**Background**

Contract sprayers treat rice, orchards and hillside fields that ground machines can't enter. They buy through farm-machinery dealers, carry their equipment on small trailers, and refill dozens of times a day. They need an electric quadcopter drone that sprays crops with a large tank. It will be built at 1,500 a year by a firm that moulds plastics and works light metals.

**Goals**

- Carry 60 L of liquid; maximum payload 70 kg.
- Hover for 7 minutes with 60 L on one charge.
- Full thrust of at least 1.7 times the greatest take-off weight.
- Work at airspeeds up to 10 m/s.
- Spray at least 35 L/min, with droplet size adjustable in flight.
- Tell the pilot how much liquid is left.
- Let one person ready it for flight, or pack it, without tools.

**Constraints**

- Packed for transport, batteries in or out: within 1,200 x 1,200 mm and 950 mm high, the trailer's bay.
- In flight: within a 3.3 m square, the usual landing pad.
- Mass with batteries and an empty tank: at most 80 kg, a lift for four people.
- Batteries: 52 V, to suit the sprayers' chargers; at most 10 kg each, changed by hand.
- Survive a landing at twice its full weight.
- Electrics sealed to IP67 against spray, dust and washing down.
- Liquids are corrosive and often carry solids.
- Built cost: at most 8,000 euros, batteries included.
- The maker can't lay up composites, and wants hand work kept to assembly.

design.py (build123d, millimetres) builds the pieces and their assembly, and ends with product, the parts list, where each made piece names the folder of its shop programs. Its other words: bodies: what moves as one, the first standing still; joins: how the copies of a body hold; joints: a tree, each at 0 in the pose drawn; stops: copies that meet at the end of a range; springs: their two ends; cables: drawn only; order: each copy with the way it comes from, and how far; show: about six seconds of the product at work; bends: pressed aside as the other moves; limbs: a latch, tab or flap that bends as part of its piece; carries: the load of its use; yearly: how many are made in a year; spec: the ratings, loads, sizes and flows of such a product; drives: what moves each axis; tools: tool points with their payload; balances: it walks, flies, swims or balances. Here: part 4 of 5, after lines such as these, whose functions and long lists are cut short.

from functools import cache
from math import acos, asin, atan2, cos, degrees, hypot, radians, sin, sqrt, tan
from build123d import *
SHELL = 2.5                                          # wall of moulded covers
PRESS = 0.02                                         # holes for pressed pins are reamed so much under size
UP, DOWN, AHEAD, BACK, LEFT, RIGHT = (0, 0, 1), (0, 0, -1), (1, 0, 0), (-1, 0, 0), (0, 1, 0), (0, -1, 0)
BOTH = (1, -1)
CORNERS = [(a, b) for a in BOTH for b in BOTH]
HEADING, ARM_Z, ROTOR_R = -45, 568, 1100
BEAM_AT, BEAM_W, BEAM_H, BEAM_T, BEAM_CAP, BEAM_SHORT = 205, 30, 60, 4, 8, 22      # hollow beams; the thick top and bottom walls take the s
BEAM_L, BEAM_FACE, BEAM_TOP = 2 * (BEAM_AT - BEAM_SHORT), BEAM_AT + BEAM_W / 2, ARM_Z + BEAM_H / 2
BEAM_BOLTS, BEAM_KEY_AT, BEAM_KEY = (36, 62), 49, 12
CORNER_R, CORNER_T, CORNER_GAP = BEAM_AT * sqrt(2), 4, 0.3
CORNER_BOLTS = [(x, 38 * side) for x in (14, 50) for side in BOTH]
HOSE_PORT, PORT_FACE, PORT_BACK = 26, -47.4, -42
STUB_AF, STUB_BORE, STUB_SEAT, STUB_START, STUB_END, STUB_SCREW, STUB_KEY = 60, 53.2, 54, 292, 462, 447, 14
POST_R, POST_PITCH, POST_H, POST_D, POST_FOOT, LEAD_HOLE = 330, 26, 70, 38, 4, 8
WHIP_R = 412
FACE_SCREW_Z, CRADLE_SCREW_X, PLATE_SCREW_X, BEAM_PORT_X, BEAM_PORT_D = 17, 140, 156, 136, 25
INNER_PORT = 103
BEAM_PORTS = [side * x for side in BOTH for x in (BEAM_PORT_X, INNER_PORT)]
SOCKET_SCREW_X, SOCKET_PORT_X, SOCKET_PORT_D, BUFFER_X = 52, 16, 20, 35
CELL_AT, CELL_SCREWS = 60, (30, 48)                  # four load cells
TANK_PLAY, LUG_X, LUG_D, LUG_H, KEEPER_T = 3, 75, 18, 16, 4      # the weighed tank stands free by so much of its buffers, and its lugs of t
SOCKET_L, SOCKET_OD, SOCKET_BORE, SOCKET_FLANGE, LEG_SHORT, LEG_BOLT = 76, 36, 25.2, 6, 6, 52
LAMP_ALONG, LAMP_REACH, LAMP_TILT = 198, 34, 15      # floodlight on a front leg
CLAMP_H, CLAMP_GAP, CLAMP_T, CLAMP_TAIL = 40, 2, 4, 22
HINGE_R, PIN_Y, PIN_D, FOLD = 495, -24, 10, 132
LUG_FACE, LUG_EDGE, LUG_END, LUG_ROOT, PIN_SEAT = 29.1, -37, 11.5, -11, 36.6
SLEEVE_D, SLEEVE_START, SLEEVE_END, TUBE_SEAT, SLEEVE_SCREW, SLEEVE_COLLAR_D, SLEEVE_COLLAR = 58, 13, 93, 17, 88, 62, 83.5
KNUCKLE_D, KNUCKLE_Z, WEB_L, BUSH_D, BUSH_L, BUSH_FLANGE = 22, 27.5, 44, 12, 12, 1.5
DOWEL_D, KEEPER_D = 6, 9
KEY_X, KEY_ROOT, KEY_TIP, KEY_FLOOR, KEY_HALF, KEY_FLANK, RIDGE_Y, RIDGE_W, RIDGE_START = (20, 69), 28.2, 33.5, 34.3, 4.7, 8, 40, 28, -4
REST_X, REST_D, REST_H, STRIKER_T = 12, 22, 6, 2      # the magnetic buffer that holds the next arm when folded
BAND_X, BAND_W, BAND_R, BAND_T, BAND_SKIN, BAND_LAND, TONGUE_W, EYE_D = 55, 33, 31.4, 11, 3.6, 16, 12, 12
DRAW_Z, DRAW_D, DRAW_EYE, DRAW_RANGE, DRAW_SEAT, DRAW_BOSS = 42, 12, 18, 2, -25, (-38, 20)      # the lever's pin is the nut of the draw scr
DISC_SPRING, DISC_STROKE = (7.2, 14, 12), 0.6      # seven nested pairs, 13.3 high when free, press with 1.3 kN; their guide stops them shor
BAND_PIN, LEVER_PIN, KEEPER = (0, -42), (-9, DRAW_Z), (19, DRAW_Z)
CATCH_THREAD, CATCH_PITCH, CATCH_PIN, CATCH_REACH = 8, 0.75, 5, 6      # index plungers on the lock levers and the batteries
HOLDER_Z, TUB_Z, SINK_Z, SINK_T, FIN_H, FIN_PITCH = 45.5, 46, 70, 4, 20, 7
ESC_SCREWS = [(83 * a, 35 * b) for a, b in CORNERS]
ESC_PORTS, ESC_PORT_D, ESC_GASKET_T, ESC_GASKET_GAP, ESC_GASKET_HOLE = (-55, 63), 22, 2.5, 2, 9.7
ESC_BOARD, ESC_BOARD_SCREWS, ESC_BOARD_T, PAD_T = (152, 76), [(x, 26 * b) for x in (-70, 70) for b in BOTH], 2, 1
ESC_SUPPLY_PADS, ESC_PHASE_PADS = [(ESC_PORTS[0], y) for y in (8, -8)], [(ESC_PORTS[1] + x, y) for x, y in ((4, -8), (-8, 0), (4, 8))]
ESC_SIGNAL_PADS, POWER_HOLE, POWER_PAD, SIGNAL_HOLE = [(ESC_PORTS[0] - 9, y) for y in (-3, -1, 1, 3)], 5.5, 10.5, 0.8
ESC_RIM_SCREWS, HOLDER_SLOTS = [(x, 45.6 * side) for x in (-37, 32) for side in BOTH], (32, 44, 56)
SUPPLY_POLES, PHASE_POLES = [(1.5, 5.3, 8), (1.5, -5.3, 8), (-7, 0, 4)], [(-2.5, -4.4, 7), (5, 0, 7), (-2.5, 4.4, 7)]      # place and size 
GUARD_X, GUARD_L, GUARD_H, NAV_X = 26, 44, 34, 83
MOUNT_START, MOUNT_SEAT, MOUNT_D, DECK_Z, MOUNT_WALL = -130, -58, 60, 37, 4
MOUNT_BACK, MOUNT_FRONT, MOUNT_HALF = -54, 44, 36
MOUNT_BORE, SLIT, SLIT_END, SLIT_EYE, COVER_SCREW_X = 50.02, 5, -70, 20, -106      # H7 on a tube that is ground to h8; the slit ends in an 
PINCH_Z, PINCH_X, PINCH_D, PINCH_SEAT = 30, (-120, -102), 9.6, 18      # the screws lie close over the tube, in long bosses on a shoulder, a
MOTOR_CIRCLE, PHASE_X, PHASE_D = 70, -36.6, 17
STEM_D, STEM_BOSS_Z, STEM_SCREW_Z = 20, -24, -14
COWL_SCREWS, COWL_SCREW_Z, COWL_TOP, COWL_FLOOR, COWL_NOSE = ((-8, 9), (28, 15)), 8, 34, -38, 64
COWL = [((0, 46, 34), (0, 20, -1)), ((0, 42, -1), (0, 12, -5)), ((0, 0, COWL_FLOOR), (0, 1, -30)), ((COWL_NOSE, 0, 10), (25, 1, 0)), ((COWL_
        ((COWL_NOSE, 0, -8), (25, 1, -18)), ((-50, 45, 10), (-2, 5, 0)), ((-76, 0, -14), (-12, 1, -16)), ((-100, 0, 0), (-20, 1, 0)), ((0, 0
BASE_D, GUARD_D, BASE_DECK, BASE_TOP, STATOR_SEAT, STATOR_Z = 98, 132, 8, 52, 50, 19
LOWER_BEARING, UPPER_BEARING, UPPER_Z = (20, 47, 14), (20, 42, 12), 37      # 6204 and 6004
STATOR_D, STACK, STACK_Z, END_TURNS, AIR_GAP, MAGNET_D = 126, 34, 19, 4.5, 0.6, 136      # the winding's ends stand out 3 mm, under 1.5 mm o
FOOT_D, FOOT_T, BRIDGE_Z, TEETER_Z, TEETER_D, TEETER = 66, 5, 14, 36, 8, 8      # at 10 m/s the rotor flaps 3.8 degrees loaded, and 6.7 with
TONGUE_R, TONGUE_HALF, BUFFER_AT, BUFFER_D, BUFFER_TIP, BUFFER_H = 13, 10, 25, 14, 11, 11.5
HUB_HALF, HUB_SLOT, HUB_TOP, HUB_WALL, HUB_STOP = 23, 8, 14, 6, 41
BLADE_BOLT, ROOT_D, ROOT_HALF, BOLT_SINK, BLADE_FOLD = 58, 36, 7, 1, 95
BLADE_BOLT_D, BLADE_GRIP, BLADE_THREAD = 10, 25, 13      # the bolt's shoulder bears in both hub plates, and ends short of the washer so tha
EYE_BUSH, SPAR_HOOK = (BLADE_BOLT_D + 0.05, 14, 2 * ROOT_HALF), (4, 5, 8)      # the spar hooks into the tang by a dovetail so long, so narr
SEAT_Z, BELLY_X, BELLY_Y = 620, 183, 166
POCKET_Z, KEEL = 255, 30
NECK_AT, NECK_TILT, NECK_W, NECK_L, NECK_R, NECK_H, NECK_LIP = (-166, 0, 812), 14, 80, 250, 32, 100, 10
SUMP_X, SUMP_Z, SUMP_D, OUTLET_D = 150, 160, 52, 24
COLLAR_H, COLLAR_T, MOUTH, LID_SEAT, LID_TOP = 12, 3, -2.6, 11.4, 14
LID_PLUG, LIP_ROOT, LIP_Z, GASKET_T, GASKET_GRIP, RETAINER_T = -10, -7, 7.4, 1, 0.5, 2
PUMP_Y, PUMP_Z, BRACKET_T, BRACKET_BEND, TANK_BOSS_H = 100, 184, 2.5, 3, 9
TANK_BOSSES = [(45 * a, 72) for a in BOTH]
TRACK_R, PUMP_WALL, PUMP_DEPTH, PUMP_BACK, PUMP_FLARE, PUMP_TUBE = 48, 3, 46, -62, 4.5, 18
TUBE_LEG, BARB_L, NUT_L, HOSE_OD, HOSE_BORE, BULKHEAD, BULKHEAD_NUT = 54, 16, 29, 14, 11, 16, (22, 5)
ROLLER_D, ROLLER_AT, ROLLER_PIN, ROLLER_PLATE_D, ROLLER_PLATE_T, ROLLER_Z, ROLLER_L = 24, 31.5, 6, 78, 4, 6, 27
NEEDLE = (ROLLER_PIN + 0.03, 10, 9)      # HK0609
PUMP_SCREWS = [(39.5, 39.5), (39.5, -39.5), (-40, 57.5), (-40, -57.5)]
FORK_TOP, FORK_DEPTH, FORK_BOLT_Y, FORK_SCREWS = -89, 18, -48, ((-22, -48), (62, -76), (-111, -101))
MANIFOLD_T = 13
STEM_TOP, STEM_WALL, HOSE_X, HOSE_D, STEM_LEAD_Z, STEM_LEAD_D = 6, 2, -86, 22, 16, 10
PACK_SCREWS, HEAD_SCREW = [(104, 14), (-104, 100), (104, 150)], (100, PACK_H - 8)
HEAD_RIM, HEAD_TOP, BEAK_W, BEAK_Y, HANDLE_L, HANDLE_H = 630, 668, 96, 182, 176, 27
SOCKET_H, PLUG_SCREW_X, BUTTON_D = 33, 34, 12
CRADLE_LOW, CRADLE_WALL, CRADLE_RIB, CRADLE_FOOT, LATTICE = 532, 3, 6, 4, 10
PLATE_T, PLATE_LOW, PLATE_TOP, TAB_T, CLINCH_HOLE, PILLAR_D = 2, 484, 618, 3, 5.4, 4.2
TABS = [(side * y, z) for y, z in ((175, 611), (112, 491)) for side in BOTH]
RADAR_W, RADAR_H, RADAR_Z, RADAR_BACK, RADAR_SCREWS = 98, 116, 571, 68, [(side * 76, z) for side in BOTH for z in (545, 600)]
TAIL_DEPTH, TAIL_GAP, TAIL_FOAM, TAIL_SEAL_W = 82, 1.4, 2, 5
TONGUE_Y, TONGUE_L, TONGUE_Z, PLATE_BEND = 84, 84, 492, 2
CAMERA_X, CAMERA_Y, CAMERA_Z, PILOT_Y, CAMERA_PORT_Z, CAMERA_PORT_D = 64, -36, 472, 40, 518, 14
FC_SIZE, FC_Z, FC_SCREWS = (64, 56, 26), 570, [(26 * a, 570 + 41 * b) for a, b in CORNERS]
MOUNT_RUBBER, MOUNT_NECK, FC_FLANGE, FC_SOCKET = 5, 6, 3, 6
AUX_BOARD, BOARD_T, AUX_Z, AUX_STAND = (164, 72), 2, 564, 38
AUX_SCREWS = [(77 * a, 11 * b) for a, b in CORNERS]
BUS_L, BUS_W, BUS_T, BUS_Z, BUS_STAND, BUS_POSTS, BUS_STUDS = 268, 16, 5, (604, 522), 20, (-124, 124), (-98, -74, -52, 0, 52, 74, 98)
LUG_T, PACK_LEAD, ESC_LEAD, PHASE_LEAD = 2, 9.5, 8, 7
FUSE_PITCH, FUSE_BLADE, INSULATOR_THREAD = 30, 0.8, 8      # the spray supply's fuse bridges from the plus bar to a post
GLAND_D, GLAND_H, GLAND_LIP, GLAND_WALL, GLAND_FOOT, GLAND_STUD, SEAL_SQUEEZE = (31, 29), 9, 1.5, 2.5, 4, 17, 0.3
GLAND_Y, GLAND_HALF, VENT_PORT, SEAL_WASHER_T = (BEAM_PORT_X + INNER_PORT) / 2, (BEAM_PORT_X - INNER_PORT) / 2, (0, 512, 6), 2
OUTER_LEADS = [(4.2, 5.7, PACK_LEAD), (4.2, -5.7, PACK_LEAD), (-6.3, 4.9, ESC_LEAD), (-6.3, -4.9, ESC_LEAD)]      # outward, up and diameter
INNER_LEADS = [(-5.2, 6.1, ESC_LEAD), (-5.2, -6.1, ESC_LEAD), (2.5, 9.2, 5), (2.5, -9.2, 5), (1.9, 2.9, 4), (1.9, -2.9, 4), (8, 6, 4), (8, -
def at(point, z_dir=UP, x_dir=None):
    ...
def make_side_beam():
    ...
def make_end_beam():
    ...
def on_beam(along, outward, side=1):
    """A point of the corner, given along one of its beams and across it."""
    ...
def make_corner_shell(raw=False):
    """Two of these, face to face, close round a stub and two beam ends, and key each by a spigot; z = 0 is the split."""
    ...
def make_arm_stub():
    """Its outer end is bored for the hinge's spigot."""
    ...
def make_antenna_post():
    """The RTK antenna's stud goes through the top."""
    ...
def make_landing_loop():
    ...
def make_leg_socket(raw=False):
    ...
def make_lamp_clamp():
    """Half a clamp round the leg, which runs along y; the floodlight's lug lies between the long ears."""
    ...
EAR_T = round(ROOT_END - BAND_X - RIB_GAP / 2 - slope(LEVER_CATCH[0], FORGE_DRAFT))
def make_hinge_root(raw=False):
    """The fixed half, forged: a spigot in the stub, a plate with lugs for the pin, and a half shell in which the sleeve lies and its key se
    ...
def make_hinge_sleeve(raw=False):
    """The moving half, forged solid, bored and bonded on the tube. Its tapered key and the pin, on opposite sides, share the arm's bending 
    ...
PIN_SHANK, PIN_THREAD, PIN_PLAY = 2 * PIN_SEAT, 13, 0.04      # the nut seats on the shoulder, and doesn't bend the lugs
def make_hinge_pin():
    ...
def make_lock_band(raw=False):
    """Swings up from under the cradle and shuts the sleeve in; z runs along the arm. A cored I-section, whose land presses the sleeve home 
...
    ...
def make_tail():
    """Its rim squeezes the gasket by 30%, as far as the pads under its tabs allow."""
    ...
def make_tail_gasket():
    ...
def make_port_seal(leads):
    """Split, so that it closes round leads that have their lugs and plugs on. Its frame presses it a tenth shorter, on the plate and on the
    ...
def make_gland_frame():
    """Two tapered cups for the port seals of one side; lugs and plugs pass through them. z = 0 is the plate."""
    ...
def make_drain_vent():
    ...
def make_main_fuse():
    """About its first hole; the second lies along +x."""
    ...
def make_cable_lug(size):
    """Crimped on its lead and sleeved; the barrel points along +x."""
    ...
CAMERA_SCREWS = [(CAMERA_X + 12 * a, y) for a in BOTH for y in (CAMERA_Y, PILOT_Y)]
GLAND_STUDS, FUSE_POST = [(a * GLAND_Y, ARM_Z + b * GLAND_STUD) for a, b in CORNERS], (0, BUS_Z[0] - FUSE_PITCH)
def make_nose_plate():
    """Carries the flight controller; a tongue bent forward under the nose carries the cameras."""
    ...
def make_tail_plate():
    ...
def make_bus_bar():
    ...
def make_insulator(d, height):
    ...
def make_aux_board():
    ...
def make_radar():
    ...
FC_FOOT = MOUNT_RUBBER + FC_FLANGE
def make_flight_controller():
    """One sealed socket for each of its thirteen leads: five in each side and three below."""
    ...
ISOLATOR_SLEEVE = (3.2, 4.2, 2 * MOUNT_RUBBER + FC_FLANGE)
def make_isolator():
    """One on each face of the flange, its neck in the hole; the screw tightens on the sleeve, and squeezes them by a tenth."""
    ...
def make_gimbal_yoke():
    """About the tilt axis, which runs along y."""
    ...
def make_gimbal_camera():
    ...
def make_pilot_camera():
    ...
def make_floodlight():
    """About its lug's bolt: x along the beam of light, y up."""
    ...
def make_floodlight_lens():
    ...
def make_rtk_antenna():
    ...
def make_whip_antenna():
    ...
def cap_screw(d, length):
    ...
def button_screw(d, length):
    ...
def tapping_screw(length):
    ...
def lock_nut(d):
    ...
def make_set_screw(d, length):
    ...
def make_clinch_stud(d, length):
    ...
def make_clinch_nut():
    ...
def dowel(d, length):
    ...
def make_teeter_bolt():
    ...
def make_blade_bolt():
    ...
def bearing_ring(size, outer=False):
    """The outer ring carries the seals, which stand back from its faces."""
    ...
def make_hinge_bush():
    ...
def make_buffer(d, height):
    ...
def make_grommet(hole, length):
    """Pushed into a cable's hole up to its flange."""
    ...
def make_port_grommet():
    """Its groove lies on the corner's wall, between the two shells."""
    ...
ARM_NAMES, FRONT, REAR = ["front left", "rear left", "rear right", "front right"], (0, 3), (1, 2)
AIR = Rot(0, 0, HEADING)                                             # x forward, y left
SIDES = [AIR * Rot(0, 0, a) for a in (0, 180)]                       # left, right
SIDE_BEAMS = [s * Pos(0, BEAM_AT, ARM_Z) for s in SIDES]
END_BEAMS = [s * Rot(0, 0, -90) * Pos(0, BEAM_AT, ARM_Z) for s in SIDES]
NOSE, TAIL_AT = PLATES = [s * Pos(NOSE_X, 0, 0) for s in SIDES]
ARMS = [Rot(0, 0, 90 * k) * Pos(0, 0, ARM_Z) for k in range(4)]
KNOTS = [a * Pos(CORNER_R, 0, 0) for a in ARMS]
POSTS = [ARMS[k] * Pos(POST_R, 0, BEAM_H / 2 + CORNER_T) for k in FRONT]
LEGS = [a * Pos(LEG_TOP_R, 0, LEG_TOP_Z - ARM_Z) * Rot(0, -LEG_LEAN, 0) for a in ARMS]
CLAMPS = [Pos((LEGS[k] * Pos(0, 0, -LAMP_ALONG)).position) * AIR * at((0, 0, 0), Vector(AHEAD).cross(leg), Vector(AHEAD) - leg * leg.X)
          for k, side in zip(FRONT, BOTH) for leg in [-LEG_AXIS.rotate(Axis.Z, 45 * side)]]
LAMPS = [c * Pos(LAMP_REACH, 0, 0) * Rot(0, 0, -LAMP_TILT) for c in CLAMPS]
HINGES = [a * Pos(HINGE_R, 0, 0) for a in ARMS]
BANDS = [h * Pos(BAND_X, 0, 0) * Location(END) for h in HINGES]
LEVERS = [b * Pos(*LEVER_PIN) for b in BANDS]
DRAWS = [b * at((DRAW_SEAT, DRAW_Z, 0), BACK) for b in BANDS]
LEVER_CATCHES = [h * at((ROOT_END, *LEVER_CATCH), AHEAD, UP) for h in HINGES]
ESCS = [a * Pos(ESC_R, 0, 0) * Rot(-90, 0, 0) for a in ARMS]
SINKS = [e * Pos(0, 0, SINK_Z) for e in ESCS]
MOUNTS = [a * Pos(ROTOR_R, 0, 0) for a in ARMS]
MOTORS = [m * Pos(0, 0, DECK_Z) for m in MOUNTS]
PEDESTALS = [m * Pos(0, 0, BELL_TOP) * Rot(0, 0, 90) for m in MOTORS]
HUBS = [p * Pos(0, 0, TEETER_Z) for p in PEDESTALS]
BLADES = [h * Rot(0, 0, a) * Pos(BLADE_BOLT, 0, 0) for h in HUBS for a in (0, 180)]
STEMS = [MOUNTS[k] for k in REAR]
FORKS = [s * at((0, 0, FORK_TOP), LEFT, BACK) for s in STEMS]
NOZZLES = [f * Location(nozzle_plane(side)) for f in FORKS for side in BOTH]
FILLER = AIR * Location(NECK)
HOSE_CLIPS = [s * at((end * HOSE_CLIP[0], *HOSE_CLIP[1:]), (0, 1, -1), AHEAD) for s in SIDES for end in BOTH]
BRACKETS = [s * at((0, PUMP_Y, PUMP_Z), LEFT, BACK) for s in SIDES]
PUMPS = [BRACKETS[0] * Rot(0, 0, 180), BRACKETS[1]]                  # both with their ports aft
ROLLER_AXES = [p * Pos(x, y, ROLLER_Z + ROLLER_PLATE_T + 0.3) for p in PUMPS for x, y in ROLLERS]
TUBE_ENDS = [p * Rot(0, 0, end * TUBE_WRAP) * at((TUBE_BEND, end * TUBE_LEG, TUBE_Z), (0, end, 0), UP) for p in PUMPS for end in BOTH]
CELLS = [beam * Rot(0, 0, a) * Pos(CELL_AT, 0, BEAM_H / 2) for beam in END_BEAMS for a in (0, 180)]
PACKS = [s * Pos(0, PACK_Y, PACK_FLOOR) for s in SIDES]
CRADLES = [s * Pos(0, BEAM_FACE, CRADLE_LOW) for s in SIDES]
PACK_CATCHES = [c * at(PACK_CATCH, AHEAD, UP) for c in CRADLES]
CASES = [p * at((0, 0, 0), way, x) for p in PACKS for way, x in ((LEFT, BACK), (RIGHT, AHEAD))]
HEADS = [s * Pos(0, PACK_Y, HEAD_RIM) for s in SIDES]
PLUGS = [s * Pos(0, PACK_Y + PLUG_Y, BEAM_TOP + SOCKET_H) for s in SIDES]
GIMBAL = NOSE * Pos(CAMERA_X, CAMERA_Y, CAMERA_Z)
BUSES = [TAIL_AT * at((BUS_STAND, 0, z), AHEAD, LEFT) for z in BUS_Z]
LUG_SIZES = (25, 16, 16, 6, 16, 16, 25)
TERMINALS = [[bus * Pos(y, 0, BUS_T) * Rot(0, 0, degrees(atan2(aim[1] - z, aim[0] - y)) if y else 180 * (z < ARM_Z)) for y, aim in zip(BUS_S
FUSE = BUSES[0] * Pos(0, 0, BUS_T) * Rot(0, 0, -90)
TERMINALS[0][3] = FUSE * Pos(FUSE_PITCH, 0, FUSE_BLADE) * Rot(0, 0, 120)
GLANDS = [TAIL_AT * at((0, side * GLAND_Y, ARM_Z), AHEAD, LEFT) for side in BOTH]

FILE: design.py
TERMINAL_SEATS = [*[lug * Pos(0, 0, LUG_T) for row in TERMINALS for lug in row], FUSE * Pos(0, 0, FUSE_BLADE)]
AUX = TAIL_AT * at((AUX_STAND, 0, AUX_Z), AHEAD, LEFT)
FLIP, TURN = Rot(180, 0, 0), Rot(0, 180, 0)
SKIN = BEAM_H / 2 + CORNER_T
BEAM_BOLT_AT = [on_beam(d, 0, side) for side in BOTH for d in BEAM_BOLTS]
STRIKER_FACE = Plane((COWL_NOSE, -COWL[4][0][1], 0), x_dir=UP, z_dir=(COWL[4][1][0], -COWL[4][1][1], 0))
STRIKER_AT = Location(STRIKER_FACE) * Pos(0, 14.6)
LEG_SEAT, STEM_SEAT = SOCKET_OD / 2 - 0.45, 14.2


def lugs(size):
    return [place * make_cable_lug(size) for row in TERMINALS for place, own in zip(row, LUG_SIZES) if own == size]


def each(frames, piece, *places):
    """A copy of the piece at each place in each frame."""
    return [frame * place * piece for frame in frames for place in places or [Location()]]


if __name__ == "__main__":
    assembly = Compound(children=[
        *each(SIDE_BEAMS, make_side_beam()),  # Side beam
        *each(END_BEAMS, make_end_beam()),  # End beam
        *each(KNOTS, make_corner_shell(), FLIP, Location()),  # Corner shell
        *each(ARMS, make_arm_stub()),  # Arm stub
        *each(KNOTS, make_port_grommet(), at((PORT_FACE, 0, 0), AHEAD)),  # Corner grommet
        *each(KNOTS, cap_screw(5, 12), *[at((x, y, face * SKIN), (0, 0, face)) for face in BOTH for x, y in BEAM_BOLT_AT]),  # Beam bolt, thread lock
        *each(KNOTS, cap_screw(6, 85), *[Pos(x, y, SKIN) for x, y in CORNER_BOLTS]),  # Corner bolt
        *each(KNOTS, lock_nut(6), *[at((x, y, -SKIN - SOCKET_FLANGE), DOWN) for x, y in CORNER_BOLTS]),  # Corner nut
        *each(LEGS, make_leg_socket()),  # Leg socket
        *each(SIDES, make_landing_loop()),  # Landing loop
        *each(LEGS, cap_screw(5, 45), at((0, LEG_SEAT, -LEG_BOLT), LEFT)),  # Leg bolt
        *each(LEGS, lock_nut(5), at((0, -LEG_SEAT, -LEG_BOLT), RIGHT)),  # Leg nut
        *each(CLAMPS, make_lamp_clamp(), Location(), FLIP),  # Lamp clamp
        *each(LAMPS, make_floodlight()),  # Floodlight
        *each(LAMPS, make_floodlight_lens()),  # Floodlight lens
        *each(CLAMPS, cap_screw(4, 18), *[Pos(x, 0, CLAMP_GAP + CLAMP_T - 0.5) for x in (LAMP_REACH, -CLAMP_TAIL)]),  # Lamp screw
        *each(CLAMPS, lock_nut(4), *[at((x, 0, 0.5 - CLAMP_GAP - CLAMP_T), DOWN) for x in (LAMP_REACH, -CLAMP_TAIL)]),  # Lamp nut
        *each(POSTS, make_grommet(LEAD_HOLE, CORNER_T + 3)),  # Antenna lead grommet
        *each(POSTS, make_antenna_post()),  # Antenna post
        *each(POSTS, make_rtk_antenna(), Pos(0, 0, POST_H)),  # RTK antenna

        *each(POSTS, lock_nut(8), at((0, 0, POST_H - 3), DOWN)),  # Antenna nut
        *each(POSTS, button_screw(4, 8), *[Pos(0, side * POST_PITCH, POST_FOOT) for side in BOTH]),  # Post screw, thread lock
        *each([ARMS[k] for k in FRONT], make_whip_antenna(), Pos(WHIP_R, 0, -STUB_AF / 2)),  # Whip antenna
        *each([ARMS[k] for k in FRONT], make_plain_nut(10, 3.2, 6), Pos(WHIP_R, 0, 0.47 - STUB_BORE / 2)),  # Whip nut, thread lock

        *each(HINGES, make_hinge_root()),  # Hinge root
        *each(ARMS, button_screw(4, 8), *[at((STUB_SCREW, side * STUB_AF / 2, 0), (0, side, 0)) for side in BOTH]),  # Stub screw, thread lock
        *each(HINGES, make_buffer(REST_D, REST_H), at((REST_X, RIDGE_Y, 0), LEFT)),  # Fold buffer
        *each(BANDS, dowel(DOWEL_D, 50), Pos(*BAND_PIN, -25)),  # Band pin
        *each(BANDS, dowel(DOWEL_D, 50), Pos(*KEEPER, -25)),  # Keeper pin
        *each(BANDS, make_ring(DOWEL_D + 0.1, KEEPER_D, BAND_W), Pos(*KEEPER, -BAND_W / 2)),  # Keeper roller
        *each(LEVER_CATCHES, make_catch_body(EAR_T)),  # Safety catch
        *each(LEVER_CATCHES, make_catch_pin(EAR_T)),  # Safety catch pin
        *each(HINGES, make_hinge_pin(), Pos(0, PIN_Y, PIN_SEAT)),  # Hinge pin
        *each(HINGES, lock_nut(8), at((0, PIN_Y, -PIN_SEAT), DOWN)),  # Hinge nut
        *each(BANDS, make_lock_band()),  # Lock band
        *each(LEVERS, make_lock_lever()),  # Lock lever
        *each(LEVERS, make_lever_pin()),  # Lever pin
        *each(DRAWS, make_ring(*DRAW_GUIDE)),  # Draw spring guide
        *each(DRAWS, make_ring(*DISC_SPRING)),  # Draw spring
        *each(DRAWS, cap_screw(6, 35), Pos(0, 0, DISC_SPRING[2])),  # Draw screw, nylon patch
        *each(HINGES, make_hinge_sleeve()),  # Hinge sleeve
        *each(HINGES, make_hinge_bush(), *[at((0, PIN_Y, side * KNUCKLE_Z), (0, 0, side)) for side in BOTH]),  # Hinge bush
        *each(HINGES, button_screw(4, 8), *[at((SLEEVE_SCREW, 0, side * SLEEVE_COLLAR_D / 2), (0, 0, side)) for side in BOTH]),  # Sleeve screw, thread lock
        *each(ARMS, make_arm_tube()),  # Arm tube

        *each(ESCS, make_esc_holder()),  # ESC holder
        *each(ESCS, make_esc_tub()),  # ESC tub
        *each(ESCS, make_plug_seat(), *[Pos(x, 0) for x in ESC_PORTS]),  # Plug seat
        *each(ESCS, make_esc_socket(ESC_PORTS[0], SUPPLY_POLES, ESC_SUPPLY_PADS, ESC_SIGNAL_PADS), Pos(ESC_PORTS[0], 0)),  # Supply socket
        *each(ESCS, make_esc_plug(SUPPLY_POLES), Pos(ESC_PORTS[0], 0)),  # Supply plug
        *each(ESCS, make_esc_socket(ESC_PORTS[1], PHASE_POLES, ESC_PHASE_PADS), Pos(ESC_PORTS[1], 0)),  # Phase socket
        *each(ESCS, make_esc_plug(PHASE_POLES, loaded=False), Pos(ESC_PORTS[1], 0)),  # Phase plug
        *each(ESCS, make_phase_contact(), *[Pos(ESC_PORTS[1] + x, y) for x, y, _ in PHASE_POLES]),  # Phase contact
        *each(SINKS, make_esc_gasket(), Pos(0, 0, -(ESC_GASKET_T + ESC_GASKET_GAP) / 2)),  # ESC gasket
        *each(SINKS, make_esc_heat_sink()),  # ESC heat sink
        *each(SINKS, make_thermal_pad(), Pos(0, 0, -PAD_T - 0.1)),  # Thermal pad
        *each(SINKS, make_esc_board(), Pos(0, 0, -PAD_T) * FLIP),  # ESC board
        *each(SINKS, cap_screw(3, 6), *[at((x, y, -PAD_T - ESC_BOARD_T), DOWN) for x, y in ESC_BOARD_SCREWS]),  # ESC board screw, thread lock
        *each(SINKS, make_navigation_lamp(), Pos(NAV_X, 0, SINK_T)),  # Navigation lamp
        *each(ESCS, cap_screw(4, 35), *[at((x, y, HOLDER_Z - 3), DOWN) for x, y in ESC_SCREWS]),  # ESC screw, thread lock
        *each(ESCS, cap_screw(3, 12), *[at((x, y, RIM_EAR_Z), DOWN) for x, y in ESC_RIM_SCREWS]),  # ESC rim screw, thread lock

        *each(MOUNTS, make_motor_mount()),  # Motor mount
        *each(MOUNTS, cap_screw(5, 45), *[at((x, PINCH_SEAT, PINCH_Z), LEFT) for x in PINCH_X]),  # Pinch screw
        *each(MOUNTS, lock_nut(5), *[at((x, -PINCH_SEAT, PINCH_Z), RIGHT, AHEAD) for x in PINCH_X]),  # Pinch nut
        *each(MOUNTS, make_mount_cover()),  # Mount cover
        *each(MOUNTS, button_screw(4, 10), *[at((COVER_SCREW_X, side * 32.35, 0), (0, side, 0)) for side in BOTH]),  # Locating screw, nylon patch
        *each(MOUNTS, make_cowl_left()),  # Cowl left
        *each(MOUNTS, make_cowl_right()),  # Cowl right
        *each(MOUNTS, make_buffer(REST_D, STRIKER_T), STRIKER_AT),  # Fold striker
        *each(MOUNTS, button_screw(4, 8), *[at((x, side * (MOUNT_HALF + SHELL), COWL_SCREW_Z), (0, side, 0)) for side in BOTH for x, _ in COWL_SCREWS]),  # Cowl screw, nylon patch
        *each(MOTORS, make_motor_base()),  # Motor base
        *each(MOTORS, cap_screw(6, 16), *[at((x, y, -MOUNT_WALL), DOWN) for x, y in MOTOR_SCREWS]),  # Motor screw, thread lock
        *each(MOTORS, make_grommet(PHASE_D, MOUNT_WALL + BASE_DECK + 5), at((PHASE_X, 0, -MOUNT_WALL), DOWN)),  # Phase lead grommet
        *each(MOTORS, make_stator(), Pos(0, 0, STATOR_Z)),  # Motor stator
        *each(MOTORS, bearing_ring(LOWER_BEARING, outer=True)),  # Lower bearing outer ring
        *each(MOTORS, bearing_ring(LOWER_BEARING)),  # Lower bearing inner ring
        *each(MOTORS, bearing_ring(UPPER_BEARING, outer=True), Pos(0, 0, UPPER_Z)),  # Upper bearing outer ring
        *each(MOTORS, bearing_ring(UPPER_BEARING), Pos(0, 0, UPPER_Z)),  # Upper bearing inner ring
        *each(MOTORS, make_bearing_spacer(), Pos(0, 0, LOWER_BEARING[2])),  # Bearing spacer
        *each(MOTORS, make_motor_bell()),  # Motor bell
        *each(MOTORS, make_magnet_ring(), Pos(0, 0, MAGNET_TOP - STACK - 2)),  # Motor rotor
        *each(MOTORS, make_motor_shaft()),  # Motor shaft
        *each(MOTORS, make_ring(8.4, 24, 2), Pos(0, 0, -2)),  # Shaft washer
        *each(MOTORS, button_screw(8, 16), at((0, 0, -2), DOWN)),  # Shaft screw, thread lock

        *each(PEDESTALS, make_hub_pedestal()),  # Hub pedestal
        *each(PEDESTALS, cap_screw(6, 14), *[Pos(x, y, FOOT_T) for x, y in HUB_SCREWS]),  # Pedestal screw, thread lock
        *each(PEDESTALS, make_teeter_buffer(), *[Pos(end * BUFFER_AT, 0, BRIDGE_Z) for end in BOTH]),  # Teeter buffer
        *each(HUBS, make_teeter_bolt(), at((0, TEETER_GRIP / 2, 0), LEFT)),  # Teeter bolt
        *each(HUBS, make_set_screw(5, 10), Pos(0, 0, TEETER_D / 2 + 10)),  # Teeter set screw, thread lock
        *each(HUBS, make_ring(6.4, 12, 1.6), at((0, -TEETER_GRIP / 2, 0), RIGHT)),  # Teeter washer
        *each(HUBS, lock_nut(6), at((0, -TEETER_GRIP / 2 - 1.6, 0), RIGHT)),  # Teeter nut
        *each(HUBS, make_teeter_bush(), *[at((0, side * (TONGUE_HALF + 0.2), 0), (0, side, 0)) for side in BOTH]),  # Teeter bush
        *each(HUBS, make_hub_plate(), FLIP, Location()),  # Hub plate
        *each(BLADES, make_blade_tang()),  # Blade tang
        *each(BLADES, make_ring(EYE_BUSH[0], EYE_BUSH[1] + PRESS, EYE_BUSH[2]), Pos(0, 0, -ROOT_HALF)),  # Blade eye bush
        *each(BLADES[0:2] + BLADES[4:6], make_spar_ccw()),  # Spar CCW
        *each(BLADES[2:4] + BLADES[6:8], make_spar_cw()),  # Spar CW
        *each(BLADES[0:2] + BLADES[4:6], make_blade_ccw()),  # Propeller blade CCW
        *each(BLADES[2:4] + BLADES[6:8], make_blade_cw()),  # Propeller blade CW
        *each(BLADES, make_ring(BLADE_BOLT_D + 0.2, 34, HUB_SLOT - ROOT_HALF), Pos(0, 0, -HUB_SLOT), Pos(0, 0, ROOT_HALF)),  # Blade friction washer
        *each(BLADES, make_blade_bolt(), Pos(0, 0, HUB_TOP - BOLT_SINK)),  # Blade bolt
        *each(BLADES, make_ring(8.4, 16, 1.6), at((0, 0, BOLT_SINK - HUB_TOP), DOWN)),  # Blade washer
        *each(BLADES, lock_nut(8), at((0, 0, BOLT_SINK - HUB_TOP - 1.6), DOWN)),  # Blade nut

        *each(STEMS, make_nozzle_stem()),  # Nozzle stem
        *each(STEMS, make_grommet(STEM_LEAD_D, 5), at((0, 14.6, STEM_LEAD_Z), LEFT)),  # Nozzle lead grommet
        *each(STEMS, make_grommet(HOSE_D, 8), at((HOSE_X, 0, -MOUNT_D / 2), DOWN)),  # Hose grommet
        *each(STEMS, cap_screw(4, 35), at((0, STEM_SEAT, STEM_SCREW_Z), LEFT)),  # Stem screw
        *each(STEMS, lock_nut(4), at((0, -STEM_SEAT, STEM_SCREW_Z), RIGHT)),  # Stem nut
        *each(STEMS, make_stem_boot()),  # Stem boot
        *each(FORKS, make_fork_shell(), Location(), TURN),  # Fork shell
        *each(FORKS, tapping_screw(16), *[side * Pos(x, y, 3) for side in (Location(), TURN) for x, y in FORK_SCREWS]),  # Fork screw
        *each(FORKS, make_nozzle_manifold(), Pos(0, FORK_BOLT_Y, FORK_DEPTH)),  # Nozzle manifold
        *each(FORKS, cap_screw(4, 55), Pos(0, FORK_BOLT_Y, FORK_DEPTH + MANIFOLD_T)),  # Fork bolt
        *each(FORKS, lock_nut(4), at((0, FORK_BOLT_Y, -FORK_DEPTH), DOWN)),  # Fork nut
        *each(NOZZLES, make_atomiser_motor()),  # Atomiser motor
        *each(NOZZLES, make_atomiser_shaft()),  # Atomiser shaft
        *each(NOZZLES, make_atomiser_disc(), Pos(0, 0, DISC_Z)),  # Atomiser disc
        *each(NOZZLES, make_ring(4.3, 12, 1), Pos(0, 0, DISC_Z + 3)),  # Disc washer
        *each(NOZZLES, button_screw(4, 10), Pos(0, 0, DISC_Z + 4)),  # Disc screw, thread lock

        *each(CELLS, make_load_cell()),  # Load cell
        *each(CELLS, cap_screw(4, 20), *[Pos(x, 0, 12) for x in CELL_SCREWS]),  # Load cell screw, thread lock
        *each(SIDE_BEAMS, make_tank_buffer(), *[at((end * BUFFER_X, -BEAM_W / 2, 0), RIGHT) for end in BOTH]),  # Tank buffer
        *each(END_BEAMS, make_buffer(20, BEAM_AT - BEAM_W / 2 - BELLY_X - TANK_PLAY), *[at((end * 60, -BEAM_W / 2, 0), RIGHT) for end in BOTH]),  # Tank pad
        AIR * make_tank(),  # Tank-1
        FILLER * make_filler_collar(),  # Filler collar-1
        FILLER * make_filter_basket(),  # Filler strainer-1
        FILLER * Pos(0, 0, LIP_Z) * make_lid_gasket(),  # Lid gasket-1
        FILLER * make_filler_lid(),  # Filler lid-1
        FILLER * Pos(0, 0, LIP_Z) * make_gasket_retainer(),  # Gasket retainer-1
        FILLER * Pos(0, NECK_L / 2 - 28, LID_SEAT - 1) * make_vent(),  # Lid vent-1
        AIR * Pos(SUMP_X, 0, SUMP_Z) * make_outlet_tee(),  # Outlet tee-1
        *each(SIDES, make_tank_boss(), *[Pos(x, y, POCKET_Z) for x, y in TANK_BOSSES]),  # Tank boss
        *each(SIDES, make_tank_lug(), *[at((end * LUG_X, BELLY_Y, ARM_Z - BEAM_H / 2 - KEEPER_T - TANK_PLAY - LUG_D / 2), LEFT) for end in BOTH]),  # Tank lug
        *each(HOSE_CLIPS, make_hose_clip()),  # Hose clip
        *each(SIDE_BEAMS, make_tank_keeper(), Pos(0, 0, -BEAM_H / 2 - KEEPER_T)),  # Tank keeper
        *each(SIDE_BEAMS, cap_screw(5, 12), *[at((end * LUG_X, 0, -BEAM_H / 2 - KEEPER_T), DOWN) for end in BOTH]),  # Keeper screw, thread lock
        *each(BRACKETS, make_pump_bracket()),  # Pump bracket
        *each(SIDES, button_screw(5, 10), *[at((x, y, POCKET_Z - TANK_BOSS_H - BRACKET_T), DOWN) for x, y in TANK_BOSSES]),  # Bracket screw, thread lock
        *each(PUMPS, make_pump_motor(), Pos(0, 0, -BRACKET_T)),  # Pump motor
        *each(PUMPS, make_pump_shaft()),  # Pump shaft
        *each(PUMPS, make_pump_housing()),  # Pump housing
        *each(PUMPS, button_screw(4, 12), *[Pos(x, y, PUMP_WALL) for x, y in PUMP_MOTOR_SCREWS]),  # Pump motor screw, thread lock
        *each(PUMPS, make_roller_plate(), Pos(0, 0, ROLLER_Z), Pos(0, 0, PUMP_SHAFT_END - ROLLER_PLATE_T)),  # Roller plate
        *each(PUMPS, dowel(ROLLER_PIN, PUMP_SHAFT_END - ROLLER_Z), *[Pos(x, y, ROLLER_Z) for x, y in ROLLERS]),  # Roller pin
        *each(ROLLER_AXES, make_pump_roller()),  # Pump roller
        *each(ROLLER_AXES, make_ring(*NEEDLE), Pos(0, 0, 0.5), Pos(0, 0, ROLLER[2] - NEEDLE[2] - 0.5)),  # Roller bearing
        *each(PUMPS, make_ring(5.3, 15, 1.2), Pos(0, 0, PUMP_SHAFT_END)),  # Pump washer
        *each(PUMPS, button_screw(5, 10), Pos(0, 0, PUMP_SHAFT_END + 1.2)),  # Pump shaft screw, thread lock
        *each(PUMPS, make_pump_tube()),  # Pump tube
        *each(TUBE_ENDS, make_hose_connector()),  # Hose connector
        *each(TUBE_ENDS, make_plain_nut(*BULKHEAD_NUT, BULKHEAD), Pos(0, 0, BULKHEAD_IN - BULKHEAD_NUT[1])),  # Connector nut
        *each(TUBE_ENDS, make_ring(PUMP_TUBE - 0.8, PUMP_TUBE + 0.4, 7), Pos(0, 0, -9)),  # Tube clamp
        *each(PUMPS, make_pump_cover(), Pos(0, 0, PUMP_DEPTH)),  # Pump cover
        *each(PUMPS, tapping_screw(13), *[Pos(x, y, PUMP_DEPTH + BRACKET_T) for x, y in PUMP_SCREWS]),  # Pump cover screw

        *each(CRADLES, make_battery_cradle()),  # Battery cradle
        *each(PACK_CATCHES, make_catch_body(CRADLE_BOSS)),  # Battery catch
        *each(PACK_CATCHES, make_catch_pin(CRADLE_BOSS)),  # Battery catch pin
        *each(SIDE_BEAMS, make_grommet(SOCKET_PORT_D, BEAM_CAP + 1), *[Pos(end * SOCKET_PORT_X, 0, BEAM_H / 2) for end in BOTH]),  # Battery lead grommet
        *each(SIDE_BEAMS, button_screw(4, 8), *[at((a * CRADLE_SCREW_X, BEAM_W / 2 + CRADLE_FOOT - 0.3, b * FACE_SCREW_Z), LEFT) for a, b in CORNERS]),  # Cradle screw, thread lock
        *each(SIDE_BEAMS, make_battery_socket(), Pos(0, 0, BEAM_H / 2)),  # Battery socket
        *each(SIDE_BEAMS, cap_screw(4, 12), *[Pos(end * SOCKET_SCREW_X, 0, BEAM_H / 2 + 6) for end in BOTH]),  # Socket screw, thread lock
        *each(CASES, make_battery_shell()),  # Battery shell
        *each(CASES, tapping_screw(16), *[Pos(x, y, 3) for x, y in PACK_SCREWS]),  # Battery screw
        *each(PACKS, make_cell_stack()),  # Battery cells
        *each(HEADS, make_battery_head()),  # Battery head
        *each(HEADS, tapping_screw(13), *[at((a * HEAD_SCREW[0], b * (HEAD_HALF - 0.05), HEAD_SCREW_Z), (0, b, 0)) for a, b in CORNERS]),  # Head screw
        *each(HEADS, make_battery_handle(), Pos(0, 0, HEAD_WELL)),  # Battery handle
        *each(HEADS, make_battery_button(), Pos(0, PLUG_Y, BEAK_TOP)),  # Battery button
        *each(HEADS, button_screw(5, 10), *[at((end * (HANDLE_L / 2 - 10), 0, HEAD_WELL - SHELL), DOWN) for end in BOTH]),  # Handle screw, nylon patch
        *each(PLUGS, make_battery_plug()),  # Battery plug
        *each(PLUGS, make_cable_lug(25), *[at((x, y, z + LUG_T), DOWN, LEFT) for x, y, z in PLUG_TERMINALS]),  # Pack lug
        *each(PLUGS, make_ring(6.4, 12, 0.5), *[Pos(x, y, z + LUG_T) for x, y, z in PLUG_TERMINALS]),  # Pack terminal washer
        *each(PLUGS, button_screw(6, 8), *[Pos(x, y, z + LUG_T + 0.5) for x, y, z in PLUG_TERMINALS]),  # Pack terminal screw
        *each(PLUGS, tapping_screw(16), *[at((end * PLUG_SCREW_X, 0, HEAD_RIM + 8 - BEAM_TOP - SOCKET_H), DOWN) for end in BOTH]),  # Plug screw

        NOSE * make_nose_plate(),  # Nose plate-1
        TAIL_AT * make_tail_plate(),  # Tail plate-1
        *each([NOSE], make_grommet(BEAM_PORT_D, PLATE_T + BEAM_T), *[at((0, y, ARM_Z), AHEAD) for y in BEAM_PORTS]),  # Port grommet
        *each([TAIL_AT], make_port_seal(OUTER_LEADS), *[at((0, side * BEAM_PORT_X, ARM_Z), AHEAD, (0, side, 0)) for side in BOTH]),  # Outer port seal
        *each([TAIL_AT], make_port_seal(INNER_LEADS), *[at((0, side * INNER_PORT, ARM_Z), AHEAD, (0, side, 0)) for side in BOTH]),  # Inner port seal
        *each(GLANDS, make_gland_frame()),  # Gland frame
        *each(GLANDS, make_clinch_stud(4, 12), *[Pos(0, side * GLAND_STUD, -PLATE_T) for side in BOTH]),  # Gland stud
        *each(GLANDS, lock_nut(4), *[Pos(0, side * GLAND_STUD, GLAND_FOOT) for side in BOTH]),  # Gland nut
        TAIL_AT * at((0, *VENT_PORT[:2]), AHEAD) * make_drain_vent(),  # Drain vent-1
        *each([NOSE], button_screw(4, 6), *[at((0, a * PLATE_SCREW_X, ARM_Z + b * FACE_SCREW_Z), AHEAD) for a, b in CORNERS]),  # Plate screw, thread lock
        *each([TAIL_AT], make_ring(4.1, 9, SEAL_WASHER_T), *[at((0, a * PLATE_SCREW_X, ARM_Z + b * FACE_SCREW_Z), AHEAD) for a, b in CORNERS]),  # Plate sealing washer
        *each([TAIL_AT], button_screw(4, 8), *[at((SEAL_WASHER_T, a * PLATE_SCREW_X, ARM_Z + b * FACE_SCREW_Z), AHEAD) for a, b in CORNERS]),  # Tail plate screw, thread lock
        NOSE * make_nose(),  # Nose housing-1
        TAIL_AT * at((0, 0, ARM_Z), AHEAD, LEFT) * make_tail_gasket(),  # Tail gasket-1
        TAIL_AT * Pos(TAIL_GAP, 0, 0) * make_tail(),  # Tail housing-1
        *each([NOSE, TAIL_AT * Pos(TAIL_GAP, 0, 0)], button_screw(4, 10), *[at((TAB_T, y, z), AHEAD) for y, z in TABS]),  # Housing screw, nylon patch
        *each(PLATES, make_clinch_nut(), *[at((-PLATE_T, y, z), BACK) for y, z in TABS]),  # Housing nut
        NOSE * at((0, 0, CAMERA_PORT_Z), AHEAD) * make_grommet(CAMERA_PORT_D, PLATE_T + 2),  # Camera lead grommet-1
        NOSE * make_radar(),  # Radar-1
        *each([NOSE], tapping_screw(13), *[at((RADAR_BACK - 3, y, z), BACK) for y, z in RADAR_SCREWS]),  # Radar screw
        NOSE * make_flight_controller(),  # Flight controller-1
        *each([NOSE], make_isolator(), *[at((x, y, z), face) for x, face in ((MOUNT_RUBBER, BACK), (FC_FOOT, AHEAD)) for y, z in FC_SCREWS]),  # Isolator
        *each([NOSE], make_ring(*ISOLATOR_SLEEVE), *[at((0, y, z), AHEAD) for y, z in FC_SCREWS]),  # Isolator sleeve
        *each([NOSE], make_ring(3.2, 9, 0.8), *[at((ISOLATOR_SLEEVE[2], y, z), AHEAD) for y, z in FC_SCREWS]),  # Controller washer
        *each([NOSE], cap_screw(3, 22), *[at((ISOLATOR_SLEEVE[2] + 0.8, y, z), AHEAD) for y, z in FC_SCREWS]),  # Controller screw
        *each([NOSE], lock_nut(3), *[at((-PLATE_T, y, z), BACK, LEFT) for y, z in FC_SCREWS]),  # Controller nut
        GIMBAL * make_gimbal_yoke(),  # Gimbal servo-1
        GIMBAL * make_gimbal_camera(),  # Gimbal camera-1
        NOSE * Pos(CAMERA_X, PILOT_Y, TONGUE_Z) * make_pilot_camera(),  # Pilot camera-1
        *each([NOSE], button_screw(3, 5), *[Pos(x, y, TONGUE_Z + PLATE_T) for x, y in CAMERA_SCREWS]),  # Camera screw, thread lock
        *each(BUSES, make_insulator(5, BUS_STAND), *[Pos(x, 0, -BUS_STAND) for x in BUS_POSTS]),  # Bus insulator
        *each(BUSES, make_ring(5.1, 10, SEAL_WASHER_T), *[at((x, 0, -BUS_STAND - PLATE_T), DOWN) for x in BUS_POSTS]),  # Insulator sealing washer
        *each(BUSES, button_screw(5, 12), *[at((x, 0, -BUS_STAND - PLATE_T - SEAL_WASHER_T), DOWN) for x in BUS_POSTS]),  # Insulator screw, thread lock
        TAIL_AT * at((-PLATE_T, *FUSE_POST), AHEAD) * make_clinch_stud(6, 10),  # Fuse post stud-1
        TAIL_AT * at((0, *FUSE_POST), AHEAD) * make_insulator(6, BUS_STAND + BUS_T),  # Fuse post-1
        FUSE * make_main_fuse(),  # Spray fuse-1
        *each(BUSES, make_bus_bar()),  # Bus bar
        *each(BUSES, button_screw(5, 10), *[Pos(x, 0, BUS_T) for x in BUS_POSTS]),  # Bus screw, thread lock
        *each(TERMINAL_SEATS, button_screw(6, 8), Pos(0, 0, 0.5)),  # Terminal screw
        *each(TERMINAL_SEATS, make_ring(6.4, 12, 0.5)),  # Terminal spring washer
        *lugs(25),  # Battery lug
        *lugs(16),  # Cable lug
        *lugs(6),  # Board lug
        *each([AUX], make_ring(3, PILLAR_D, AUX_STAND + PLATE_T), *[Pos(x, y, -AUX_STAND - PLATE_T) for x, y in AUX_SCREWS]),  # Board pillar
        AUX * make_aux_board(),  # Power board-1
        *each([AUX], cap_screw(3, 6), *[Pos(x, y, BOARD_T) for x, y in AUX_SCREWS]),  # Power board screw, thread lock
    ])


# ---------------------------------------------------------------- the product
BLACK, ANODISED, SATIN, STEEL = "#1c1c1e paint", "black anodised aluminium", "#202022 plastic", "stainless steel"
CAST, FORGED, NYLON, WROUGHT, SHEET = "aluminium A380", "aluminium 7075-T6", "PA6-GF30", "aluminium 6061-T6", "aluminium 5052-H32"


def made(name, material, finish, **more):
    return {name: {"folder": name.lower().replace(" ", "_"), "material": material, "finish": finish, **more}}


def bought(name, what, finish=None, material=None, grams=None, **more):
    return {name: {key: value for key, value in dict(bought=what, finish=finish, material=material, grams=grams, **more).items() if value}}


def thread(d, start, end, male=False, pitch=None):
    return {"male": male, "d": d, "pitch": pitch or {3: 0.5, 4: 0.7, 5: 0.8, 6: 1, 8: 1.25}[d], "from": list(start), "to": list(end)}


FASTENERS = {      # A2-70; screws that clamp ASA or PC-ABS are locked by a nylon patch, as thread lock would crack these
    "ISO4762 M3x6": ["ESC board screw, thread lock", "Power board screw, thread lock"], "ISO4762 M3x12": ["ESC rim screw, thread lock"], "ISO4762 M3x22": ["Controller screw"], "ISO4762 M4x12": ["Socket screw, thread lock"],
    "ISO4762 M4x20": ["Load cell screw, thread lock"], "ISO4762 M4x18": ["Lamp screw"], "ISO4762 M4x35": ["ESC screw, thread lock", "Stem screw"], "ISO4762 M4x55": ["Fork bolt"],
    "ISO4762 M5x45": ["Leg bolt", "Pinch screw"], "ISO4762 M5x12": ["Beam bolt, thread lock", "Keeper screw, thread lock"], "ISO4762 M6x14": ["Pedestal screw, thread lock"], "ISO4762 M6x16": ["Motor screw, thread lock"],
    "ISO4762 M6x35": ["Draw screw, nylon patch"], "ISO4762 M6x85": ["Corner bolt"], "ISO7380 M3x5": ["Camera screw, thread lock"], "ISO7380 M4x6": ["Plate screw, thread lock"],
    "ISO7380 M4x8": ["Sleeve screw, thread lock", "Post screw, thread lock", "Stub screw, thread lock", "Cradle screw, thread lock", "Tail plate screw, thread lock", "Cowl screw, nylon patch"],
    "ISO7380 M4x10": ["Locating screw, nylon patch", "Disc screw, thread lock", "Housing screw, nylon patch"], "ISO7380 M4x12": ["Pump motor screw, thread lock"], "ISO7380 M5x12": ["Insulator screw, thread lock"],
    "ISO7380 M5x10": ["Bracket screw, thread lock", "Pump shaft screw, thread lock", "Handle screw, nylon patch", "Bus screw, thread lock"],
    "ISO7380 M6x8": ["Terminal screw", "Pack terminal screw"], "ISO4026 M5x10": ["Teeter set screw, thread lock"], "ISO7380 M8x16": ["Shaft screw, thread lock"], "TAPPING 3.5x13": ["Pump cover screw", "Head screw", "Radar screw"], "TAPPING 3.5x16": ["Fork screw", "Battery screw", "Plug screw"],
    "ISO10511 M3": ["Controller nut"], "ISO10511 M4": ["Lamp nut", "Stem nut", "Fork nut", "Gland nut"], "ISO7040 M5": ["Leg nut", "Pinch nut"], "ISO7040 M6": ["Corner nut", "Teeter nut"],
    "ISO7040 M8": ["Antenna nut", "Hinge nut", "Blade nut"], "ISO4035 M6": ["Whip nut, thread lock"], "ISO7089 M6": ["Teeter washer"], "ISO7089 M8": ["Blade washer"],
    "DIN137 M6": ["Terminal spring washer", "Pack terminal washer"], "DIN9021 M3 washer": ["Controller washer"], "DIN9021 M4 washer": ["Disc washer"], "DIN9021 M5 washer": ["Pump washer"], "DIN9021 M8 washer": ["Shaft washer"]}
DOWELS = {"Band pin": "6 x 50", "Keeper pin": "6 x 50", "Roller pin": "6 x 35"}
GROMMETS = {"Phase lead": PHASE_D, "Camera lead": CAMERA_PORT_D, "Antenna lead": LEAD_HOLE, "Nozzle lead": STEM_LEAD_D, "Hose": HOSE_D, "Port": BEAM_PORT_D, "Battery lead": SOCKET_PORT_D}
ROTOR_MOTOR = f"frameless brushless outrunner motor {STATOR_D} x {STACK}, 52 V, 60 rpm/V, 11 kW peak, sensorless, winding potted to IP67"
PUMP_MOTOR = "brushless planetary gear motor 56 mm, 12:1, 52 V 350 W, with driver and Hall encoder"
ATOMISER = "potted brushless atomiser motor 46 mm, 52 V 320 W, with driver, Hall encoder and feed barb"
GIMBAL_UNIT = "HD mapping camera on a one-axis gimbal servo with encoder, 12 V 4 W"
FLOODLIGHT = "LED floodlight 12 V 18 W, IP67"
CATCHES = {name: (f"index plunger M8 x 0.75 x {length:.0f}, stainless, with a round 5 mm pin and a knob, 6 N", length) for name, length in (("Safety catch", EAR_T), ("Battery catch", CRADLE_BOSS))}
ESC_CONNECTORS = {"Supply": "2 poles of 250 A and 4 for signals", "Phase": "3 poles of 250 A"}
PIECE_LIST = [
    made("Side beam", WROUGHT, BLACK), made("End beam", WROUGHT, BLACK), made("Corner shell", CAST, BLACK), made("Arm stub", WROUGHT, BLACK), made("Leg socket", CAST, BLACK),
    made("Landing loop", WROUGHT, BLACK), made("Lamp clamp", NYLON, SATIN), made("Antenna post", NYLON, SATIN), made("Hinge root", FORGED, ANODISED), made("Hinge sleeve", FORGED, ANODISED),
    made("Hinge pin", "stainless steel 420", STEEL, threads=[thread(8, (0, 0, -PIN_SHANK - 2), (0, 0, -PIN_SHANK - PIN_THREAD), True)]),
    made("Lever pin", "stainless steel 303", STEEL, threads=[thread(6, (-DRAW_D / 2, 0, 0), (DRAW_D / 2, 0, 0))]),
    made("Lock band", CAST, BLACK), made("Lock lever", CAST, BLACK), made("Plug seat", NYLON, SATIN), made("ESC holder", NYLON, SATIN), made("ESC tub", NYLON + " V0", SATIN), made("ESC gasket", "rubber EPDM", "black rubber"),
    made("ESC heat sink", CAST, BLACK), made("ESC board", "FR4", "green"), made("Motor mount", CAST, BLACK), made("Mount cover", "ASA", SATIN), made("Cowl left", "ASA", "#9a9a9c plastic"),
    made("Cowl right", "ASA", "#9a9a9c plastic"), made("Motor base", CAST, BLACK), made("Motor bell", CAST, BLACK), made("Motor shaft", "stainless steel 420", STEEL),
    made("Bearing spacer", "stainless steel 303", STEEL), made("Hub pedestal", CAST, BLACK), made("Hub plate", FORGED, "#4a4a4c anodised aluminium"), made("Teeter bush", "phosphor bronze", "bronze"), made("Blade tang", FORGED, ANODISED),
    *[made(f"{name} {hand}", NYLON, "#3a3a3c plastic") for name in ("Propeller blade", "Spar") for hand in ("CCW", "CW")],
    made("Nozzle stem", WROUGHT, BLACK), made("Stem boot", "rubber EPDM", "black rubber"), made("Fork shell", NYLON, SATIN), made("Atomiser disc", "acetal (POM)", SATIN),
    made("Tank", "HDPE", "#c4c4c4 plastic"), made("Filler collar", "HDPE", SATIN), made("Filler lid", "HDPE", SATIN), made("Lid gasket", "rubber EPDM", "black rubber"), made("Gasket retainer", "HDPE", SATIN),
    made("Tank keeper", SHEET, BLACK), made("Tail gasket", "foam", "black rubber"), made("Pump bracket", SHEET, BLACK), made("Pump housing", NYLON, SATIN), made("Pump cover", SHEET, BLACK), made("Roller plate", WROUGHT, "aluminium"), made("Pump roller", WROUGHT, "aluminium"),
    made("Battery cradle", NYLON, SATIN), made("Battery shell", "PC-ABS V0", "#453d3d plastic"), made("Battery head", "PC-ABS V0", "#453d3d plastic"),
    made("Nose plate", SHEET, BLACK), made("Tail plate", SHEET, BLACK), made("Nose housing", "ASA", "#707279 plastic"), made("Tail housing", "ASA", "#707279 plastic"),
    made("Gland frame", NYLON, SATIN), made("Bus bar", "copper", "tin"), made("Power board", "FR4", "green"),
    *[bought(name, size, STEEL, "stainless steel 304") for size, names in FASTENERS.items() for name in names],
    bought("Arm tube", "carbon fibre tube 50 h8 x 46 x 530, ground and drilled", "#1a1a1a plastic", "carbon fibre", 245),
    bought("Hinge bush", "flanged bronze bush 10 x 12 x 12", "bronze", "phosphor bronze"),
    bought("Draw spring", "disc spring stack DIN 2093 A 14 x 7.2 x 0.8, seven nested pairs, stainless, free length 13.3, 1000 N/mm", STEEL, "stainless spring steel 301", 10),
    bought("Draw spring guide", "spacer sleeve 6.1 x 7 x 11.4", STEEL, "stainless steel 304"),
    *[bought(name, f"hardened stainless dowel pin {size} m6, ISO 8734 C1", STEEL, "stainless steel 420") for name, size in DOWELS.items()],
    bought("Teeter bolt", "shoulder screw 8 h8 x 50 with M6, ISO 7379, hardened stainless", STEEL, "stainless steel 420", threads=[thread(6, (0, 0, -TEETER_GRIP), (0, 0, -TEETER_GRIP - 11), True)]),
    *[bought(f"{name} grommet", f"push-in rubber grommet for a {d} mm hole", "black rubber", "rubber EPDM") for name, d in GROMMETS.items()],
    bought("Corner grommet", f"grooved rubber grommet for a {HOSE_PORT} mm hole", "black rubber", "rubber EPDM"), 
    bought("Fold buffer", "rubber-coated pot magnet 22 x 6, 40 N", "black rubber", "rubber EPDM", 9), bought("Fold striker", "self-adhesive steel counter plate 22 x 2", STEEL, "stainless steel 430"),
    bought("Keeper roller", "hardened stainless sleeve 6.1 x 9 x 33", STEEL, "stainless steel 420"),
    *[bought(name, what, STEEL, "stainless steel 303", threads=[thread(CATCH_THREAD, (0, 0, 0), (0, 0, -length), True, CATCH_PITCH)]) for name, (what, length) in CATCHES.items()],
    *[bought(f"{name} pin", what, STEEL, "stainless steel 303") for name, (what, _) in CATCHES.items()],
    *[bought(f"{name} {half}", f"keyed blind-mate power {kind}, 23 mm, {poles}, IP67", SATIN, "PA6-GF30 V0", grams) for name, poles in ESC_CONNECTORS.items()
      for half, kind, grams in (("socket", "socket for board mounting", 42), ("plug", "plug, snap-in, with flange and cable clamp", 24 if name == "Supply" else 8))],
    bought("Phase contact", "click-in crimp pin contact 7 mm, 16 mm2, 250 A", "silver", "copper", 6),
    *[bought(f"{name} port seal", f"split multiple sealing insert for a cable gland, tapered, {GLAND_D[0]} x 10, {len(leads)} leads, IP68", "black rubber", "rubber EPDM") for name, leads in (("Outer", OUTER_LEADS), ("Inner", INNER_LEADS))],
    bought("Roller bearing", "drawn-cup needle bearing HK0609, greased", "steel", "bearing steel 100Cr6", 2.5),
    bought("Hose connector", "bulkhead connector M16 x 1.5, 13 mm barb to a nut for 14 mm hose", SATIN, "PP", threads=[thread(BULKHEAD, (0, 0, BULKHEAD_OUT), (0, 0, 0), True, 1.5)]),
    bought("Connector nut", "lock nut M16 x 1.5", SATIN, "PA6", threads=[thread(BULKHEAD, (0, 0, 0), (0, 0, BULKHEAD_NUT[1]), pitch=1.5)]), bought("Tube clamp", "stepless ear clamp 17 to 19 mm", STEEL, "stainless steel 304"),
    bought("Battery button", "snap-in push button 12 mm with charge lamp, IP67, 3.3 V signal", SATIN, "PA6", 6),
    bought("Thermal pad", "silicone thermal pad 1.2 mm, 3 W/mK", "grey rubber", "silicone"), bought("Navigation lamp", "LED navigation lamp 12 V 1 W, potted", "white plastic", "PC", 14),
    bought("Motor stator", ROTOR_MOTOR, "copper", "steel", 1650), bought("Motor rotor", ROTOR_MOTOR, "steel", "steel", 515),
    *[bought(f"{where} bearing {ring} ring", size) for where, size in (("Lower", "BEARING 6204"), ("Upper", "BEARING 6004")) for ring in ("outer", "inner")],
    bought("Teeter buffer", "conical rubber buffer 14 x 12, 70 Shore A", "black rubber", "rubber EPDM"),
    bought("Blade eye bush", "plain bronze bush 10 x 14 x 14", "bronze", "phosphor bronze"),
    bought("Blade bolt", "low-head shoulder screw 10 h8 x 25 with M8, hardened stainless", STEEL, "stainless steel 420", threads=[thread(8, (0, 0, -BLADE_GRIP), (0, 0, -BLADE_GRIP - BLADE_THREAD), True)]),
    bought("Blade friction washer", "PTFE thrust washer 10 x 34 x 1", SATIN, "PTFE"),
    bought("Nozzle manifold", "Y manifold with two anti-drip valves, nuts for 14 and 8 mm hose", SATIN, "PP", 55),
    bought("Atomiser motor", ATOMISER, BLACK, "aluminium", 230), bought("Atomiser shaft", ATOMISER, STEEL, "stainless steel 316", threads=[thread(4, (0, 0, DISC_Z + 2.8), (0, 0, DISC_Z - 9.2))]),
    bought("Load cell", "bending beam load cell 100 kg, 5 V", "aluminium", "aluminium", 70),
    bought("Tank buffer", "rubber buffer 22 x 21 with M4 stud", "black rubber", "rubber EPDM", 14, threads=[thread(4, (0, 0, 0), (0, 0, -5), True)]),
    bought("Tank pad", "self-adhesive rubber pad 20 x 4", "black rubber", "rubber EPDM"), bought("Filler strainer", "strainer basket, 50 mesh", STEEL, "stainless steel 316", 70),
    bought("Lid vent", "snap-in breather valve 6 mm", SATIN, "TPE"),
    bought("Outlet tee", "spin-weld outlet tee with strainer, nuts for 14 mm hose", SATIN, "HDPE", 35),
    bought("Tank boss", "spin-weld boss with M5 insert", "#c4c4c4 plastic", "HDPE", 4, threads=[thread(5, (0, 0, -TANK_BOSS_H), (0, 0, -0.8))]),
    bought("Tank lug", "spin-weld stud 18 x 16", "#c4c4c4 plastic", "HDPE"), bought("Hose clip", "weld-on clip for 14 mm hose", "#c4c4c4 plastic", "HDPE"),
    bought("Pump motor", PUMP_MOTOR, BLACK, "aluminium", 570, threads=[thread(4, (x, y, 0), (x, y, -9)) for x, y in PUMP_MOTOR_SCREWS]),
    bought("Pump shaft", PUMP_MOTOR, STEEL, "stainless steel 304", 30, threads=[thread(5, (0, 0, PUMP_SHAFT_END), (0, 0, PUMP_SHAFT_END - 12))]),
    bought("Pump tube", "peristaltic pump tube 13 x 18, TPV, 2 bar", "#70749a rubber", "TPE", tube=PUMP_TUBE),
    bought("Battery socket", "floating blade battery socket, 7 blades with the middle one split for CAN, 400 A, 500 A for 30 s", SATIN, "PA6-GF30 V0", 150),
    bought("Battery plug", "blade battery plug with M6 terminals, 7 blades with the middle one split for CAN, 400 A, 500 A for 30 s", SATIN, "PA6-GF30 V0", 85, threads=[thread(6, (x, y, z), (x, y, z - 6.5)) for x, y, z in PLUG_TERMINALS]),
    bought("Battery cells", "lithium battery 14S 52 V 22 Ah, potted pouch cells with thermistor and protection board, switched by button or CAN, IP67", "aluminium", "lithium cells", 8150),
    bought("Battery handle", "bridge handle 176 mm with M5 inserts", SATIN, "PA6", 60, threads=[thread(5, (end * (HANDLE_L / 2 - 10), 0, 0), (end * (HANDLE_L / 2 - 10), 0, 11)) for end in BOTH]),
    bought("Radar", "phased-array obstacle and terrain radar, 150 m, 12 V 15 W, IP67", "#232325 plastic", "PC", 480),
    bought("Flight controller", "flight controller with IMU, compass, barometer, RTK, radio, three isolated CAN ports, four PWM outputs and backup supply, 12 V 10 W, IP67", "aluminium", "aluminium", 260),
    bought("Isolator", "silicone damping bush 9 x 5.5 with a 6 mm neck", "blue rubber", "silicone"), bought("Isolator sleeve", "spacer sleeve 3.2 x 4.2 x 13", STEEL, "stainless steel 304"),
    bought("Gimbal servo", GIMBAL_UNIT, BLACK, "aluminium", 70, threads=[thread(3, (12 * a, 0, TONGUE_Z - CAMERA_Z), (12 * a, 0, TONGUE_Z - CAMERA_Z - 3)) for a in BOTH]),
    bought("Gimbal camera", GIMBAL_UNIT, BLACK, "aluminium", 50),
    bought("Pilot camera", "colour night-view camera 12 V 3 W, IP67", BLACK, "aluminium", 70, threads=[thread(3, (12 * a, 0, 0), (12 * a, 0, -7)) for a in BOTH]),
    bought("Floodlight", FLOODLIGHT, BLACK, "aluminium", 190), bought("Floodlight lens", FLOODLIGHT, "#b8b8b8 plastic", "PC", 12),
    bought("RTK antenna", "helical RTK antenna 26 x 43 with M8 stud", SATIN, "ASA", 25, threads=[thread(8, (0, 0, 0), (0, 0, -12), True)]),
    bought("Whip antenna", "2.4 GHz whip antenna with M6 stud", "black rubber", "TPU", 12, threads=[thread(6, (0, 0, 0), (0, 0, 8), True)]),
    *[bought(name, f"hexagon standoff insulator M{d} x {height}", "#8a2018 plastic", "bakelite", grams, threads=[thread(d, (0, 0, 0), (0, 0, INSULATOR_THREAD + 0.5)), thread(d, (0, 0, height), (0, 0, height - INSULATOR_THREAD - 0.5))])
      for name, d, height, grams in (("Bus insulator", 5, BUS_STAND, 10), ("Fuse post", 6, BUS_STAND + BUS_T, 16))],
    bought("Spray fuse", "bolt-down MIDI fuse M6, 60 A, 70 V DC, breaks 2500 A", "tin", "copper", 5), bought("Drain vent", "snap-in drain and breather plug 6 mm, IP67", SATIN, "TPE"),
    *[bought(f"{name} sealing washer", f"bonded sealing washer M{d}, stainless with EPDM", STEEL, "stainless steel 304") for name, d in (("Plate", 4), ("Insulator", 5))],
    bought("Gland stud", "STUD M4x12", STEEL, "stainless steel 304"), bought("Fuse post stud", "STUD M6x10", STEEL, "stainless steel 304"),
    *[bought(name, f"crimp tubular lug M6, {size} mm2", "tin", "copper") for name, size in (("Battery lug", 25), ("Pack lug", 25), ("Cable lug", 16), ("Board lug", 6))],
    bought("Board pillar", "STANDOFF M3x40", STEEL, "stainless steel 304"), bought("Housing nut", "CLINCH M4", STEEL, "stainless steel 304")]


PIECES = {name: piece for entry in PIECE_LIST for name, piece in entry.items()}
FULL_NAMES = {name.split(",")[0]: name for name in PIECES}
SIDE_NAMES = ["left", "right"]
